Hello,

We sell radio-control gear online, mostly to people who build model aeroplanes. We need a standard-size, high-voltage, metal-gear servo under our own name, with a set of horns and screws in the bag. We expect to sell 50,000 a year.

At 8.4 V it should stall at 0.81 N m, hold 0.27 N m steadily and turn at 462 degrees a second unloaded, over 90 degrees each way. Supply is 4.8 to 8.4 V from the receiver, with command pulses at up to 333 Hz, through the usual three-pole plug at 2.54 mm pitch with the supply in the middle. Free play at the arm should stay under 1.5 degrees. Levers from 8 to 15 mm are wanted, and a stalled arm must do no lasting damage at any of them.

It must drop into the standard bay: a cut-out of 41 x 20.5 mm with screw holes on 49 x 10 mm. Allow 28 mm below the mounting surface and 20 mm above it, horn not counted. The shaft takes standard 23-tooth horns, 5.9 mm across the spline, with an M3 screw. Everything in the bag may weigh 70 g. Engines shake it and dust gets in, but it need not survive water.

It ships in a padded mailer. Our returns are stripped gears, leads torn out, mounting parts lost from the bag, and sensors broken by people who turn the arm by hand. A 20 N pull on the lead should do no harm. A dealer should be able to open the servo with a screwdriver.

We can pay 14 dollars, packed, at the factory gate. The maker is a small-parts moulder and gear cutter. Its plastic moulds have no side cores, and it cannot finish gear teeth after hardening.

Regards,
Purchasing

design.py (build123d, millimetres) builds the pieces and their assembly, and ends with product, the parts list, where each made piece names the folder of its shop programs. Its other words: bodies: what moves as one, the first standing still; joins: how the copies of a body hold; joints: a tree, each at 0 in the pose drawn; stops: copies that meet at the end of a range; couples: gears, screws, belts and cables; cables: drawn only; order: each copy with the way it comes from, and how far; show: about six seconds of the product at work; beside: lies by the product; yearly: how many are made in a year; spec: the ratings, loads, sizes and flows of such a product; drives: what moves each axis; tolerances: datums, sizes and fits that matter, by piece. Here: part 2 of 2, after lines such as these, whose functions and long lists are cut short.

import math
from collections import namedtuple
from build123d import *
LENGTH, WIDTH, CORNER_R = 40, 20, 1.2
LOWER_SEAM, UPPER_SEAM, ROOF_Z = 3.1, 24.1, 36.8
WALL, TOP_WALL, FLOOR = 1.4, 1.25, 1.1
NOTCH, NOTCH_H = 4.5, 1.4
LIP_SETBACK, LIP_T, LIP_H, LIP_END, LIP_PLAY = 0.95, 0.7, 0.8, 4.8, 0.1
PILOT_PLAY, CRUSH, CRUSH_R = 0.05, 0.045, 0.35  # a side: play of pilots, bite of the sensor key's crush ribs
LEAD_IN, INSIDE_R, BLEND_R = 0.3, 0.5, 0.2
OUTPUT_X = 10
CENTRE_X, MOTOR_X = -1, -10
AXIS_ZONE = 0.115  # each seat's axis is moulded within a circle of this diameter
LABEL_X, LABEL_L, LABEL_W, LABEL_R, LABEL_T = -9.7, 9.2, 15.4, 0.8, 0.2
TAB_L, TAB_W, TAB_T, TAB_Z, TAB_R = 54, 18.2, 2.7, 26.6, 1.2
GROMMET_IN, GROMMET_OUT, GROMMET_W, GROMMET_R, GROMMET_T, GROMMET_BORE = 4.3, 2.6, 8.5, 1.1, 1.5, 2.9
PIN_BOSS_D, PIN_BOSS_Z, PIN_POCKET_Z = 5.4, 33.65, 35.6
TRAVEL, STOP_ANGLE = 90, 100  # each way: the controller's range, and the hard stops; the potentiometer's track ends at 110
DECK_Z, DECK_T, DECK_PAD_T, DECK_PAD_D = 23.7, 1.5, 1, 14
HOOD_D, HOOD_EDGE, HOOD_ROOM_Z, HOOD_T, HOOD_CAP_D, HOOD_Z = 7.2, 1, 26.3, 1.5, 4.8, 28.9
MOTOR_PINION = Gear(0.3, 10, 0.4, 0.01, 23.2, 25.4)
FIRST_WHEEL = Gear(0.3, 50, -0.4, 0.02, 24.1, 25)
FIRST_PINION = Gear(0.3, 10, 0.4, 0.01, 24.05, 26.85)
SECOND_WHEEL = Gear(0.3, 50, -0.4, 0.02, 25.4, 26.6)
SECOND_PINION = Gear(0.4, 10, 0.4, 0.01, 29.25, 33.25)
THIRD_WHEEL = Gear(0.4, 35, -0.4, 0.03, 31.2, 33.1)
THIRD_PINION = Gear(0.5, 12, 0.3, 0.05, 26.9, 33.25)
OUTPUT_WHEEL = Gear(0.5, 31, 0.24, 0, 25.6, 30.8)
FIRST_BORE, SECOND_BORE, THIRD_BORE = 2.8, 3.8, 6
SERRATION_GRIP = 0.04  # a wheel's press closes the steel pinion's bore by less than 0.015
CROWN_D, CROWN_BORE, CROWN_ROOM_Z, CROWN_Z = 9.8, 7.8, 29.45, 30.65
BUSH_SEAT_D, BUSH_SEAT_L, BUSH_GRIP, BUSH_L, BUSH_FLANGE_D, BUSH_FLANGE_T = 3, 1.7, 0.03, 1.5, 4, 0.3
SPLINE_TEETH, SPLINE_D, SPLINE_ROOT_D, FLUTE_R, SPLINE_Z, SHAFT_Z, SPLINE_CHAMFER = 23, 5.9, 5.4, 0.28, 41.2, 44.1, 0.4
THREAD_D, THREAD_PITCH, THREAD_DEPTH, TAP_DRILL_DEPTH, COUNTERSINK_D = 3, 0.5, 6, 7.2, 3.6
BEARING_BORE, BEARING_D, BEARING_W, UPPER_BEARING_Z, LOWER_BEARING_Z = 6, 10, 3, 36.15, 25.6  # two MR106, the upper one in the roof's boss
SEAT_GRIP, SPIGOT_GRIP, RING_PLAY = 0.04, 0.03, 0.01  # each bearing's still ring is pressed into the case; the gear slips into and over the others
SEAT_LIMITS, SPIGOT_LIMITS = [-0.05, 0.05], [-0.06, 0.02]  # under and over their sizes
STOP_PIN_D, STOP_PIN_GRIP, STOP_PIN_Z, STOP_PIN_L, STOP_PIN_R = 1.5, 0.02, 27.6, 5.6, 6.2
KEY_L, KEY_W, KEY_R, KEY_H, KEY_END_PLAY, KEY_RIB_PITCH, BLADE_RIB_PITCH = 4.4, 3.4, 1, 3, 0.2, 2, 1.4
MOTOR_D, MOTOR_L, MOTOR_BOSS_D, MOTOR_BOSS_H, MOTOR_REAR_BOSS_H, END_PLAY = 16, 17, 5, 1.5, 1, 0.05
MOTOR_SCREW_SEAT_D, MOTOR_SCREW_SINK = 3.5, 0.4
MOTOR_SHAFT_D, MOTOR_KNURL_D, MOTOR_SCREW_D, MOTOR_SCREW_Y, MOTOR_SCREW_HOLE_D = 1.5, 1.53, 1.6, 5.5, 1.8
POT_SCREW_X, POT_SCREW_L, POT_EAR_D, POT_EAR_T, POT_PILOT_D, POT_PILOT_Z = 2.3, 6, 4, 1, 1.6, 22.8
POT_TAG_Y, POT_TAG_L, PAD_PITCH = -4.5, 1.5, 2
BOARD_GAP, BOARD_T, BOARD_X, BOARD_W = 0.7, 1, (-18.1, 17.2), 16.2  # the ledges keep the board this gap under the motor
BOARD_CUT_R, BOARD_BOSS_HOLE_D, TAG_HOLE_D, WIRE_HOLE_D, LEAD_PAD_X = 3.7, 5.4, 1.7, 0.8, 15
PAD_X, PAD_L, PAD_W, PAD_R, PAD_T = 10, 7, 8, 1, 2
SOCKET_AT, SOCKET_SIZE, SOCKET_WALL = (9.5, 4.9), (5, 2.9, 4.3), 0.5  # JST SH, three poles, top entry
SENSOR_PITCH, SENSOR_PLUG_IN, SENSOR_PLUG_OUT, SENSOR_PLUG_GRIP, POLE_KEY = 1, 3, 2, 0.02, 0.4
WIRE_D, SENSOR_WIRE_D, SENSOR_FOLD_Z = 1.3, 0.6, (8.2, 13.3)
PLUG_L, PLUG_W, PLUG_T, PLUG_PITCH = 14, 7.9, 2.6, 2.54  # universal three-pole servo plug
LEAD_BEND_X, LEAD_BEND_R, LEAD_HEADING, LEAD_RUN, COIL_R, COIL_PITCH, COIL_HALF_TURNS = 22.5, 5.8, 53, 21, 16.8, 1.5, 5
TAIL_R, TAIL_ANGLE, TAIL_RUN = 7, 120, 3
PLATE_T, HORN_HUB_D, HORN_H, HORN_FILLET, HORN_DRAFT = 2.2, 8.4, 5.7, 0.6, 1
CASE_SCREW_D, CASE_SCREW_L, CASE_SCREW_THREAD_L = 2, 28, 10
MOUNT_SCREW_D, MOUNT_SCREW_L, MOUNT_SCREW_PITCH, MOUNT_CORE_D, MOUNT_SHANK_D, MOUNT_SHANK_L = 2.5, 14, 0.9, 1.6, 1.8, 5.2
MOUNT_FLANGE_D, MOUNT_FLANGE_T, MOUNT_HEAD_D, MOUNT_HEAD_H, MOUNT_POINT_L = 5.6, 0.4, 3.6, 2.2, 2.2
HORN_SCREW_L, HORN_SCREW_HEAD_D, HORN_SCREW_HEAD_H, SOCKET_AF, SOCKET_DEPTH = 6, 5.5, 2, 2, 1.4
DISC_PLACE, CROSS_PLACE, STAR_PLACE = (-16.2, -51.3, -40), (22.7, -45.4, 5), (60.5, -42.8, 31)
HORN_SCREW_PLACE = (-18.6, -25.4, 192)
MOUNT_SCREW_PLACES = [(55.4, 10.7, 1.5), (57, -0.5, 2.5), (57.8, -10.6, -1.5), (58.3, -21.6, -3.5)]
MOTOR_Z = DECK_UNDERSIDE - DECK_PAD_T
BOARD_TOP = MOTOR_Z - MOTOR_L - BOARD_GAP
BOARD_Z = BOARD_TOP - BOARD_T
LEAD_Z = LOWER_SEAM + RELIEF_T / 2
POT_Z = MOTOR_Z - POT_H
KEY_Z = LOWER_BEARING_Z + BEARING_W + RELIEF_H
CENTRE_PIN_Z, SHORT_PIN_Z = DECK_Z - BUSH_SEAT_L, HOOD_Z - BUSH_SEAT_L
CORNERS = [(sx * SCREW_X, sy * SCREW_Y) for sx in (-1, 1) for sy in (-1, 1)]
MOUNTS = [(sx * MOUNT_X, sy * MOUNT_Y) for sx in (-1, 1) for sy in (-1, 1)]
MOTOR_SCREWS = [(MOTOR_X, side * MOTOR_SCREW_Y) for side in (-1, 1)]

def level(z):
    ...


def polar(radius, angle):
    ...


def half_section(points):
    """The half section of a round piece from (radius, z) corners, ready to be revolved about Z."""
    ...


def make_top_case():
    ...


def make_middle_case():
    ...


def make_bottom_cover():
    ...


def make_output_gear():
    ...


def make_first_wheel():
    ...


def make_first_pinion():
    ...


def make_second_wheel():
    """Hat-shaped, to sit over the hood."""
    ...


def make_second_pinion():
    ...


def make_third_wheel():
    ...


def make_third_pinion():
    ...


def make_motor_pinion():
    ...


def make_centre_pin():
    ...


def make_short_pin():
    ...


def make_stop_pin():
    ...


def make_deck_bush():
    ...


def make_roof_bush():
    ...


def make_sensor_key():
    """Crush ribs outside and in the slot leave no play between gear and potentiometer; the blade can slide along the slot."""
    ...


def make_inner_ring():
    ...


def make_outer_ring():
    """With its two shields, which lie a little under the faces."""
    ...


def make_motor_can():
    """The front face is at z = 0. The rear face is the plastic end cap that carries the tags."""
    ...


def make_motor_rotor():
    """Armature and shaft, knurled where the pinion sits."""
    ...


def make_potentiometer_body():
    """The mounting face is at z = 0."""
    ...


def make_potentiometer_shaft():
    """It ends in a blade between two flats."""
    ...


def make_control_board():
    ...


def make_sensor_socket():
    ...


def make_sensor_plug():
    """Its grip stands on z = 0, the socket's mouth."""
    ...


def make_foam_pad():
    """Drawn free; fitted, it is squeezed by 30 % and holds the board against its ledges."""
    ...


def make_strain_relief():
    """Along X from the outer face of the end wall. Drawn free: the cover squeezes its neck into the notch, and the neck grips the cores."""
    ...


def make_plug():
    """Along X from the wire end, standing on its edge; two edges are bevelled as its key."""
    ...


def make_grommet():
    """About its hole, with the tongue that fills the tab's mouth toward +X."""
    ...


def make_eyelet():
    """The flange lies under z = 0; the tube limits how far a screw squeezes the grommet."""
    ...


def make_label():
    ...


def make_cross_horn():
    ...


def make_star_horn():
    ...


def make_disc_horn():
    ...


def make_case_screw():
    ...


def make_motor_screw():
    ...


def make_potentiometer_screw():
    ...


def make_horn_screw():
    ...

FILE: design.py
def make_mounting_screw():
    """Wood screw with a flanged socket head; the turns of its coarse thread are drawn as rings."""
    crest_r, core_r, head_r = MOUNT_SCREW_D / 2, MOUNT_CORE_D / 2, MOUNT_HEAD_D / 2
    thread = []
    for k in range(round((MOUNT_SCREW_L - MOUNT_SHANK_L) / MOUNT_SCREW_PITCH) - 1):
        z = -MOUNT_SHANK_L - k * MOUNT_SCREW_PITCH
        for radius, part in ((crest_r, 0.3), (crest_r, 0.4), (core_r, 0.7), (core_r, 1)):
            at = z - part * MOUNT_SCREW_PITCH
            thread.append((radius * min(1, (MOUNT_SCREW_L + at) / MOUNT_POINT_L + 0.15), at))
    with BuildPart() as screw:
        revolve(half_section([
            (0, MOUNT_HEAD_H), (head_r - LEAD_IN, MOUNT_HEAD_H), (head_r, MOUNT_HEAD_H - LEAD_IN), (head_r, 2 * MOUNT_FLANGE_T),
            (MOUNT_FLANGE_D / 2, MOUNT_FLANGE_T), (MOUNT_FLANGE_D / 2, 0), (MOUNT_SHANK_D / 2, 0), (MOUNT_SHANK_D / 2, -MOUNT_SHANK_L),
            *thread, (0, -MOUNT_SCREW_L)]))
        with BuildSketch(level(MOUNT_HEAD_H)):
            RegularPolygon(SOCKET_AF / 2, 6, major_radius=False)
        extrude(amount=-SOCKET_DEPTH, mode=Mode.SUBTRACT)
    return screw.part


def lying(place, head_d, thread_d, span):
    """A screw that lies on the rim of its head and, span further on, on its thread."""
    x, y, heading = place
    tilt = math.atan2((head_d - thread_d) / 2, span)
    return Pos(x, y, head_d / 2 * math.cos(tilt)) * Rot(Z=heading) * Rot(Y=math.degrees(tilt) - 90)


def lead_course():
    """The middle of the lead behind the case, as (point, heading): a bend, a straight, a flat coil and a tail to the plug."""
    def bend(start, heading, radius, angle, steps):
        centre = start + Vector(polar(radius, heading + 90))
        headings = [heading + angle * k / steps for k in range(1, steps + 1)]
        return [(centre + Vector(polar(radius, h - 90)), h) for h in headings]

    def straight(start, heading, length):
        return [(start + Vector(polar(length, heading)), heading)]

    course = [(Vector(LEAD_BEND_X, 0), 0)]
    course += bend(*course[-1], LEAD_BEND_R, LEAD_HEADING, 1)
    course += straight(*course[-1], LEAD_RUN)
    for k in range(COIL_HALF_TURNS):
        course += bend(*course[-1], COIL_R - k * COIL_PITCH / 2, 180, 4)
    course += bend(*course[-1], TAIL_R, TAIL_ANGLE, 2)
    return course + straight(*course[-1], TAIL_RUN)


def lead_core(side):
    """One core of the ribbon, from its pad to the plug: flat through the strain relief, then twisted onto its edge."""
    course = lead_course()
    points = [["case", [LEAD_PAD_X, side * PAD_PITCH, BOARD_TOP + WIRE_D / 2], [1, 0, 0]], ["case", [BOARD_X[1], side * WIRE_D, LEAD_Z], [1, 0, 0]]]
    for k, (spot, heading) in enumerate(course):
        if k < 2:
            spot, z = spot + Vector(polar(side * WIRE_D, heading + 90)), LEAD_Z
        else:
            fan = max(0, k - len(course) + 4) / 3
            z = (1 - fan) * (1.5 + side) * WIRE_D + fan * (PLUG_W / 2 + side * PLUG_PITCH)
        points.append(["case", [spot.X, spot.Y, z], [*polar(1, heading), 0]])
    return points


def sensor_wire(k):
    """From a tag to the plug, 30 long, so that the plug reaches 18 out of the open case; it is folded down, up and down again."""
    (low, high), plug_z = SENSOR_FOLD_Z, BOARD_TOP + SOCKET_SIZE[2] + SENSOR_PLUG_OUT
    tag_x, plug_x, fold_r = OUTPUT_X + k * PAD_PITCH, SOCKET_AT[0] + k * SENSOR_PITCH, (SOCKET_AT[1] - POT_TAG_Y) / 4
    down, across, up = [0, 0, -1], [0, 1, 0], [0, 0, 1]
    spots = [(tag_x, 0, POT_Z - POT_TAG_L, down), (tag_x, 0, low, down), (tag_x, 1, low - fold_r, across), (tag_x, 2, low, up),
             (plug_x, 2, high, up), (plug_x, 3, high + fold_r, across), (plug_x, 4, high, down), (plug_x, 4, plug_z, down)]
    return [["case", [x, POT_TAG_Y + steps * fold_r, z], way] for x, steps, z, way in spots]


if __name__ == "__main__":
    deck_bush, roof_bush, grommet, eyelet = make_deck_bush(), make_roof_bush(), make_grommet(), make_eyelet()
    case_screw, motor_screw, mounting_screw = make_case_screw(), make_motor_screw(), make_mounting_screw()
    inner_ring, outer_ring = make_inner_ring(), make_outer_ring()
    plug_at, plug_heading = lead_course()[-1]
    upside_down = Rot(X=180)
    assembly = Compound(children=[
        Location() * make_middle_case(),  # Middle case-1
        Location() * make_top_case(),  # Top case-1
        Location() * make_bottom_cover(),  # Bottom cover-1
        *[Pos(x, y, NOTCH_H) * upside_down * case_screw for x, y in CORNERS],  # Case screw
        Pos(LABEL_X, 0, ROOF_Z) * make_label(),  # Label-1
        *[Pos(x, y, TAB_Z) * Rot(Z=180 * (x < 0)) * grommet for x, y in MOUNTS],  # Grommet
        *[Pos(x, y, TAB_Z - GROMMET_T) * eyelet for x, y in MOUNTS],  # Eyelet
        Pos(OUTPUT_X, 0) * make_output_gear(),  # Output gear-1
        Pos(OUTPUT_X + STOP_PIN_R, 0, STOP_PIN_Z) * make_stop_pin(),  # Stop pin-1
        Pos(OUTPUT_X, 0, KEY_Z + KEY_END_PLAY) * make_sensor_key(),  # Sensor key-1
        *[Pos(OUTPUT_X, 0, z) * inner_ring for z in (UPPER_BEARING_Z, LOWER_BEARING_Z)],  # Inner ring
        *[Pos(OUTPUT_X, 0, z) * outer_ring for z in (UPPER_BEARING_Z, LOWER_BEARING_Z)],  # Outer ring
        Pos(CENTRE_X, 0) * make_third_wheel(),  # Third wheel-1
        Pos(CENTRE_X, 0) * make_third_pinion(),  # Third pinion-1
        Pos(MOTOR_X, 0) * Rot(Z=180 / SECOND_WHEEL.teeth) * make_second_wheel(),  # Second wheel-1
        Pos(MOTOR_X, 0) * make_second_pinion(),  # Second pinion-1
        Pos(CENTRE_X, 0) * Rot(Z=180 / FIRST_WHEEL.teeth) * make_first_wheel(),  # First wheel-1
        Pos(CENTRE_X, 0) * make_first_pinion(),  # First pinion-1
        Pos(CENTRE_X, 0, CENTRE_PIN_Z) * make_centre_pin(),  # Centre pin-1
        Pos(MOTOR_X, 0, SHORT_PIN_Z) * make_short_pin(),  # Short pin-1
        *[Pos(x, 0, z) * deck_bush for x, z in ((CENTRE_X, DECK_Z), (MOTOR_X, HOOD_Z))],  # Deck bush
        *[Pos(x, 0, PIN_BOSS_Z) * upside_down * roof_bush for x in (CENTRE_X, MOTOR_X)],  # Roof bush
        Pos(MOTOR_X, 0) * make_motor_pinion(),  # Motor pinion-1
        Pos(MOTOR_X, 0, MOTOR_Z) * make_motor_can(),  # Motor can-1
        Pos(MOTOR_X, 0, MOTOR_Z) * make_motor_rotor(),  # Motor rotor-1
        *[Pos(x, y, DECK_Z - MOTOR_SCREW_SINK) * motor_screw for x, y in MOTOR_SCREWS],  # Motor screw
        Pos(OUTPUT_X, 0, MOTOR_Z) * make_potentiometer_body(),  # Potentiometer body-1
        Pos(OUTPUT_X, 0, MOTOR_Z) * make_potentiometer_shaft(),  # Potentiometer shaft-1
        Pos(POT_SCREW_X, 0, POT_Z) * upside_down * make_potentiometer_screw(),  # Potentiometer screw-1
        Pos(0, 0, BOARD_Z) * make_control_board(),  # Control board-1
        Pos(*SOCKET_AT, BOARD_TOP) * make_sensor_socket(),  # Sensor socket-1
        Pos(*SOCKET_AT, BOARD_TOP + SOCKET_SIZE[2]) * make_sensor_plug(),  # Sensor plug-1
        Pos(PAD_X, 0, FLOOR) * make_foam_pad(),  # Foam pad-1
        Pos(LENGTH / 2, 0, LEAD_Z) * make_strain_relief(),  # Strain relief-1
        Pos(plug_at) * Rot(Z=plug_heading) * make_plug(),  # Plug-1
        Pos(*DISC_PLACE[:2]) * Rot(Z=DISC_PLACE[2]) * make_disc_horn(),  # Disc horn-1
        Pos(*CROSS_PLACE[:2]) * Rot(Z=CROSS_PLACE[2]) * make_cross_horn(),  # Cross horn-1
        Pos(*STAR_PLACE[:2]) * Rot(Z=STAR_PLACE[2]) * make_star_horn(),  # Star horn-1
        lying(HORN_SCREW_PLACE, HORN_SCREW_HEAD_D, THREAD_D, HORN_SCREW_L - LEAD_IN) * make_horn_screw(),  # Horn screw-1
        *[lying(place, MOUNT_FLANGE_D, MOUNT_SCREW_D, MOUNT_SCREW_L - MOUNT_POINT_L) * mounting_screw for place in MOUNT_SCREW_PLACES],  # Mounting screw
    ])


def copies(name, count):
    return [f"{name}-{k}" for k in range(1, count + 1)]


def made(name, material, finish):
    return {name: {"folder": name.lower().replace(" ", "_"), "material": material, "finish": finish}}


def fit(x, z, diameter, **limits):
    """A round face on one of the upright axes, with the limits that it is held to."""
    return {"at": [x, diameter / 2, z], **limits}


def train_seats(*seats):
    """The seats of a case piece are placed from the upper seam and the first two of them."""
    seam = [0, (WIDTH - LIP_SETBACK) / 2, UPPER_SEAM]
    return {"datums": [seam, seats[0]["at"], seats[1]["at"]], "features": [{**seat, "position": AXIS_ZONE} for seat in seats]}


def hinge(name, x, z, **more):
    return {"name": name, "type": "hinge", "on": "case", "moves": name, "at": [x, 0, z], "axis": [0, 0, 1], **more}


def mesh(follows, drive, pinion, wheel, between):
    return {"follows": follows, "drive": drive, "ratio": -wheel.teeth / pinion.teeth, "between": between}


ABOVE, BELOW = [0, 0, 1], [0, 0, -1]
CASE_BLACK, HORN_BLACK = "#201e1d plastic", "#1c1b1b plastic"
MOTOR = "five-pole ferrite DC motor 16 x 17, 8.4 V, 19700 rpm, stall 5 mN m at 1.4 A, knurled shaft, plastic end cap"
BEARING = "ball bearing MR106ZZ 6 x 10 x 3"
POTENTIOMETER = "servo potentiometer 5 kOhm, 11 mm, 220 degrees"
LOOSE = ["Disc horn-1", "Cross horn-1", "Star horn-1", "Horn screw-1", *copies("Mounting screw", 4)]

product = {
    "name": "Standard metal-gear servo",
    "yearly": 50000,
    "pieces": {
        **made("Top case", "PA6-GF30", CASE_BLACK),
        **made("Middle case", "PA6-GF30", CASE_BLACK),
        **made("Bottom cover", "PA6-GF30", CASE_BLACK),
        **made("Disc horn", "PA6-GF30", HORN_BLACK),
        **made("Cross horn", "PA6-GF30", HORN_BLACK),
        **made("Star horn", "PA6-GF30", HORN_BLACK),
        **made("Sensor key", "PA6", "white plastic"),
        **made("Grommet", "rubber NR", "black rubber"),
        **made("Strain relief", "rubber NBR", "black rubber"),
        **made("Eyelet", "brass C260", "brass"),
        **made("Label", "PET", "#d8b4a0 plastic"),
        **made("Foam pad", "foam", "dark grey foam"),
        **made("Output gear", "alloy steel 42CrMo4", "steel"),
        **made("Third wheel", "alloy steel 42CrMo4", "steel"),
        **made("Second wheel", "alloy steel 42CrMo4", "steel"),
        **made("First wheel", "brass C360", "brass"),
        **made("Third pinion", "alloy steel 42CrMo4", "steel"),
        **made("Second pinion", "alloy steel 42CrMo4", "steel"),
        **made("First pinion", "alloy steel 42CrMo4", "steel"),
        **made("Motor pinion", "alloy steel 42CrMo4", "steel"),
        **made("Centre pin", "bearing steel 100Cr6", "steel"),
        **made("Short pin", "bearing steel 100Cr6", "steel"),
        **made("Stop pin", "bearing steel 100Cr6", "steel"),
        **made("Deck bush", "phosphor bronze", "bronze"),
        **made("Roof bush", "phosphor bronze", "bronze"),
        **made("Control board", "FR4", "green plastic"),
        "Motor can": {"bought": MOTOR, "material": "steel", "finish": "zinc steel", "grams": 11.5, "threads": [
            {"male": False, "d": MOTOR_SCREW_D, "pitch": 0.35, "from": [0, y, 0], "to": [0, y, -2.5]} for _, y in MOTOR_SCREWS]},
        "Motor rotor": {"bought": MOTOR, "material": "steel", "finish": "steel", "grams": 5},
        "Potentiometer body": {"bought": POTENTIOMETER, "material": "PBT-GF30", "finish": "black plastic", "grams": 1},
        "Potentiometer shaft": {"bought": POTENTIOMETER, "material": "steel", "finish": "steel", "grams": 0.5},
        "Sensor socket": {"bought": "JST SH socket BM03B-SRSS-TB, 3 poles, 1 A", "material": "PA6", "finish": "white plastic", "grams": 0.08},
        "Sensor plug": {"bought": "JST SH plug SHR-03V-S, 3 poles, 1 A", "material": "PBT-GF30", "finish": "white plastic", "grams": 0.05},
        "Inner ring": {"bought": BEARING, "material": "steel", "finish": "steel", "grams": 0.25},
        "Outer ring": {"bought": BEARING, "material": "steel", "finish": "steel", "grams": 0.45},
        "Motor screw": {"bought": "ISO7045 M1.6x4"},
        "Potentiometer screw": {"bought": f"TAPPING 2x{POT_SCREW_L}"},
        "Case screw": {"bought": "thread-forming pan screw for plastics 2 x 28", "material": "steel", "finish": "blackened steel", "grams": 0.6, "threads": [
            {"male": True, "d": CASE_SCREW_D, "pitch": -0.65, "from": [0, 0, CASE_SCREW_THREAD_L - CASE_SCREW_L], "to": [0, 0, -CASE_SCREW_L]}]},
        "Horn screw": {"bought": "low-head cap screw DIN 7984 M3 x 6", "material": "steel", "finish": "blackened steel", "grams": 0.6, "threads": [
            {"male": True, "d": THREAD_D, "pitch": THREAD_PITCH, "from": [0, 0, 0], "to": [0, 0, -HORN_SCREW_L]}]},
        "Mounting screw": {"bought": "servo mounting screw 2.5 x 14 with flanged socket head", "material": "steel", "finish": "blackened steel", "grams": 0.5},
        # The plug and the three-core lead are bought as one unit
        "Plug": {"bought": "JR-type receiver plug for DC supply and signal, 3 gold contacts at 2.54 mm, 3 A", "material": "PA6", "finish": "black plastic", "grams": 0.6},
    },
    "bodies": {
        "case": ["Middle case-1"],
        "output": ["Output gear-1", "Stop pin-1", "Sensor key-1", "Potentiometer shaft-1", "Inner ring-1", "Outer ring-2"],
        "third gear": ["Third wheel-1", "Third pinion-1"],
        "second gear": ["Second wheel-1", "Second pinion-1"],
        "first gear": ["First wheel-1", "First pinion-1"],
        "rotor": ["Motor rotor-1", "Motor pinion-1"],
    },
    "joins": [
        *[[f"{stage} pinion-1", f"{stage} wheel-1", "press"] for stage in ("First", "Second", "Third")],
        ["Motor pinion-1", "Motor rotor-1", "press"],
        ["Stop pin-1", "Output gear-1", "press"],
        ["Centre pin-1", "Deck bush-1", "press"],
        ["Short pin-1", "Deck bush-2", "press"],
        ["Outer ring-1", "Top case-1", "press"],
        ["Inner ring-2", "Middle case-1", "press"],
        # The key bears on its crush ribs
        ["Sensor key-1", "Output gear-1", "press"],
        ["Sensor key-1", "Potentiometer shaft-1", "press"],
        # The bushes hold by their knurl
        *[[bush_copy, "Middle case-1", "press"] for bush_copy in copies("Deck bush", 2)],
        *[[bush_copy, "Top case-1", "press"] for bush_copy in copies("Roof bush", 2)],
        *[[f"Eyelet-{k}", f"Grommet-{k}", "press"] for k in (1, 2, 3, 4)],
        *[[grommet_copy, "Top case-1", "snap"] for grommet_copy in copies("Grommet", 4)],
        ["Motor can-1", "Control board-1", "solder"],
        ["Sensor socket-1", "Control board-1", "solder"],
        ["Sensor plug-1", "Sensor socket-1", "press"],
        ["Foam pad-1", "Bottom cover-1", "glue"],
        ["Label-1", "Top case-1", "glue"],
    ],
    # The two loaded pinions' stumps are finish-turned to h7. The moulds' core pins are corrected after the first shots, to hold the seats of the train
    "tolerances": {
        "Second pinion": {"features": [fit(0, CROWN_Z - LEAD_IN, SECOND_BORE + SERRATION_GRIP, size="h7")]},
        "Third pinion": {"features": [fit(0, THIRD_WHEEL.z0 + LEAD_IN, THIRD_BORE + SERRATION_GRIP, size="h7")]},
        "Middle case": train_seats(
            fit(OUTPUT_X, LOWER_BEARING_Z + BEARING_W / 2, BEARING_BORE + SPIGOT_GRIP, size=SPIGOT_LIMITS),
            fit(MOTOR_X, HOOD_Z - BUSH_L / 2, BUSH_SEAT_D),
            fit(CENTRE_X, DECK_Z - BUSH_L / 2, BUSH_SEAT_D),
            fit(MOTOR_X, MOTOR_Z + MOTOR_BOSS_H / 2, MOTOR_BOSS_D + 2 * PILOT_PLAY)),
        "Top case": train_seats(
            fit(OUTPUT_X, UPPER_BEARING_Z + BEARING_W / 2, BEARING_D - SEAT_GRIP, size=SEAT_LIMITS),
            *[fit(x, PIN_BOSS_Z + BUSH_L / 2, BUSH_SEAT_D) for x in (MOTOR_X, CENTRE_X)]),
    },
    "joints": [
        hinge("output", OUTPUT_X, OUTPUT_WHEEL.z1, range=[-TRAVEL, TRAVEL]),
        hinge("third gear", CENTRE_X, THIRD_WHEEL.z0),
        hinge("second gear", MOTOR_X, CROWN_Z),
        hinge("first gear", CENTRE_X, FIRST_WHEEL.z1),
        hinge("rotor", MOTOR_X, MOTOR_Z),
    ],
    "stops": [{"joint": "output", "at": end, "between": ["Stop pin-1", "Top case-1"]} for end in (-STOP_ANGLE, STOP_ANGLE)],
    "couples": [
        mesh("third gear", "output", THIRD_PINION, OUTPUT_WHEEL, ["Third pinion-1", "Output gear-1"]),
        mesh("second gear", "third gear", SECOND_PINION, THIRD_WHEEL, ["Second pinion-1", "Third wheel-1"]),
        mesh("first gear", "second gear", FIRST_PINION, SECOND_WHEEL, ["First pinion-1", "Second wheel-1"]),
        mesh("rotor", "first gear", MOTOR_PINION, FIRST_WHEEL, ["Motor pinion-1", "First wheel-1"]),
    ],
    "drives": [{"joint": "output", "by": ["Motor can-1", "Motor rotor-1"], "rated": 0.27, "peak": 0.81, "speed": 462, "brake": False}],
    # Supply: 4.8 to 8.4 V, 1.4 A at stall and 2.7 A for a moment in a reversal, from the receiver by the plug (3 A) and the red and brown cores (0.2 mm2) to J1.
    # Logic: 3.3 V, 10 mA, from the regulator U1 on the board.
    # Command: the orange core carries the pulse to J1 and through R1 to the controller U2.
    # Motor: driven and braked by the MOSFET H-bridge Q1 to Q4 (4 A), whose gates the driver U3 works with dead time; its two tags are soldered through the board.
    # Potentiometer: three wires and the keyed plug in J2 carry 3.3 V, the wiper to the controller's converter, and ground.
    # The controller's firmware closes the position loop, and cuts a stall of over 2 s back to 0.55 A (1.8 W); it is loaded and centred through TP1.
    # There is no brake, fan or stop button: pulling the plug stops the drive.
    "cables": [
        *[{"d": WIRE_D, "finish": finish, "through": lead_core(side)} for side, finish in ((1, "orange plastic"), (0, "red plastic"), (-1, "brown plastic"))],
        *[{"d": SENSOR_WIRE_D, "finish": finish, "through": sensor_wire(k)} for k, finish in ((-1, "red plastic"), (0, "yellow plastic"), (1, "black plastic"))],
    ],
    "order": [
        {"put": ["Middle case-1"]},
        # Bushes, pins and lower bearing are pressed in while deck and hood stand on a mandrel; the bearing is pressed by its inner ring
        {"put": copies("Deck bush", 2), "from": ABOVE, "travel": 10},
        {"group": "first gear", "steps": [{"put": ["First wheel-1"]}, {"put": ["First pinion-1"], "from": ABOVE, "travel": 4}]},
        {"put": ["@first gear"], "path": [[0, 0, 1.1], [0, -20, 0]]},
        {"put": ["Centre pin-1", "Short pin-1"], "from": ABOVE, "travel": 12},
        {"put": ["Inner ring-2", "Outer ring-2"], "from": ABOVE, "travel": 12},
        {"group": "motor", "steps": [{"put": ["Motor can-1", "Motor rotor-1"]}, {"put": ["Motor pinion-1"], "from": ABOVE, "travel": 6}]},
        {"put": ["@motor"], "from": BELOW, "travel": 25},
        {"put": copies("Motor screw", 2), "from": ABOVE, "travel": 12},  # they go in with thread-locker
        {"put": ["Potentiometer body-1", "Potentiometer shaft-1"], "from": BELOW, "travel": 32},  # its wires and their plug are already on it
        {"put": ["Potentiometer screw-1"], "from": BELOW, "travel": 22},
        # The programmed board is plugged in outside the case, pushed onto its ledges, and soldered to the motor's tags from below
        {"group": "board", "steps": [
            {"put": ["Control board-1"]},
            {"put": ["Sensor socket-1"], "from": ABOVE, "travel": 4},
            {"put": ["Sensor plug-1"], "from": ABOVE, "travel": 5}]},
        {"put": ["@board"], "from": BELOW, "travel": 12},
        {"put": ["Strain relief-1"], "from": BELOW, "travel": 8},
        {"group": "second gear", "steps": [{"put": ["Second pinion-1"]}, {"put": ["Second wheel-1"], "from": BELOW, "travel": 4}]},
        {"put": ["@second gear"], "from": ABOVE, "travel": 12},
        {"group": "output gear", "steps": [
            {"put": ["Output gear-1"]},
            {"put": ["Stop pin-1"], "from": ABOVE, "travel": 15},
            {"put": ["Sensor key-1"], "from": BELOW, "travel": 8}]},
        {"put": ["@output gear"], "from": ABOVE, "travel": 12},
        {"group": "third gear", "steps": [{"put": ["Third pinion-1"]}, {"put": ["Third wheel-1"], "from": ABOVE, "travel": 4}]},
        {"put": ["@third gear"], "from": ABOVE, "travel": 16},
        # The upper bearing is pressed into the top case by its outer ring; the top case then slips over shaft and pins
        {"group": "top", "steps": [
            {"put": ["Top case-1"]},
            {"put": copies("Roof bush", 2), "from": BELOW, "travel": 14},
            {"put": ["Inner ring-1", "Outer ring-1"], "from": BELOW, "travel": 17}]},
        {"put": ["@top"], "from": ABOVE, "travel": 23},  # pins and teeth are greased first, and the centre is stored afterwards
        {"group": "cover", "steps": [{"put": ["Bottom cover-1"]}, {"put": ["Foam pad-1"], "from": ABOVE, "travel": 5}]},
        {"put": ["@cover"], "from": BELOW, "travel": 6},
        {"put": copies("Case screw", 4), "from": BELOW, "travel": 32},
        {"put": ["Grommet-1", "Grommet-2"], "from": [-1, 0, 0], "travel": 9},
        {"put": ["Grommet-3", "Grommet-4"], "from": [1, 0, 0], "travel": 9},
        {"put": copies("Eyelet", 4), "from": BELOW, "travel": 8},
        {"put": ["Label-1"], "from": ABOVE, "travel": 6},
        {"put": ["Plug-1"], "from": ABOVE, "travel": 10},  # it comes crimped on the lead, which goes in with the board and the strain relief
        {"put": LOOSE, "from": ABOVE, "travel": 10},  # the five screws are sealed in a pouch, which is not drawn
    ],
    "beside": LOOSE,
    "show": [
        {"move": {"output": 60}, "seconds": 1},
        {"move": {"output": -60}, "seconds": 1.4},
        {"move": {"output": TRAVEL}, "seconds": 1.4},
        {"move": {"output": -TRAVEL}, "seconds": 1.4},
        {"move": {"output": 0}, "seconds": 0.8},
    ],
    "spec": {
        "grams": 65,
        "volts": 8.4,
        "loads": [
            {"joint": "output", "newton_metres": 0.81},
            {"on": "Output gear-1", "newtons": 111, "way": [0, 1, 0], "at": [OUTPUT_X, 0, SPLINE_Z + HORN_H - PLATE_T / 2]},  # the pushrod at stall, in a horn's innermost hole
        ],
    },
}
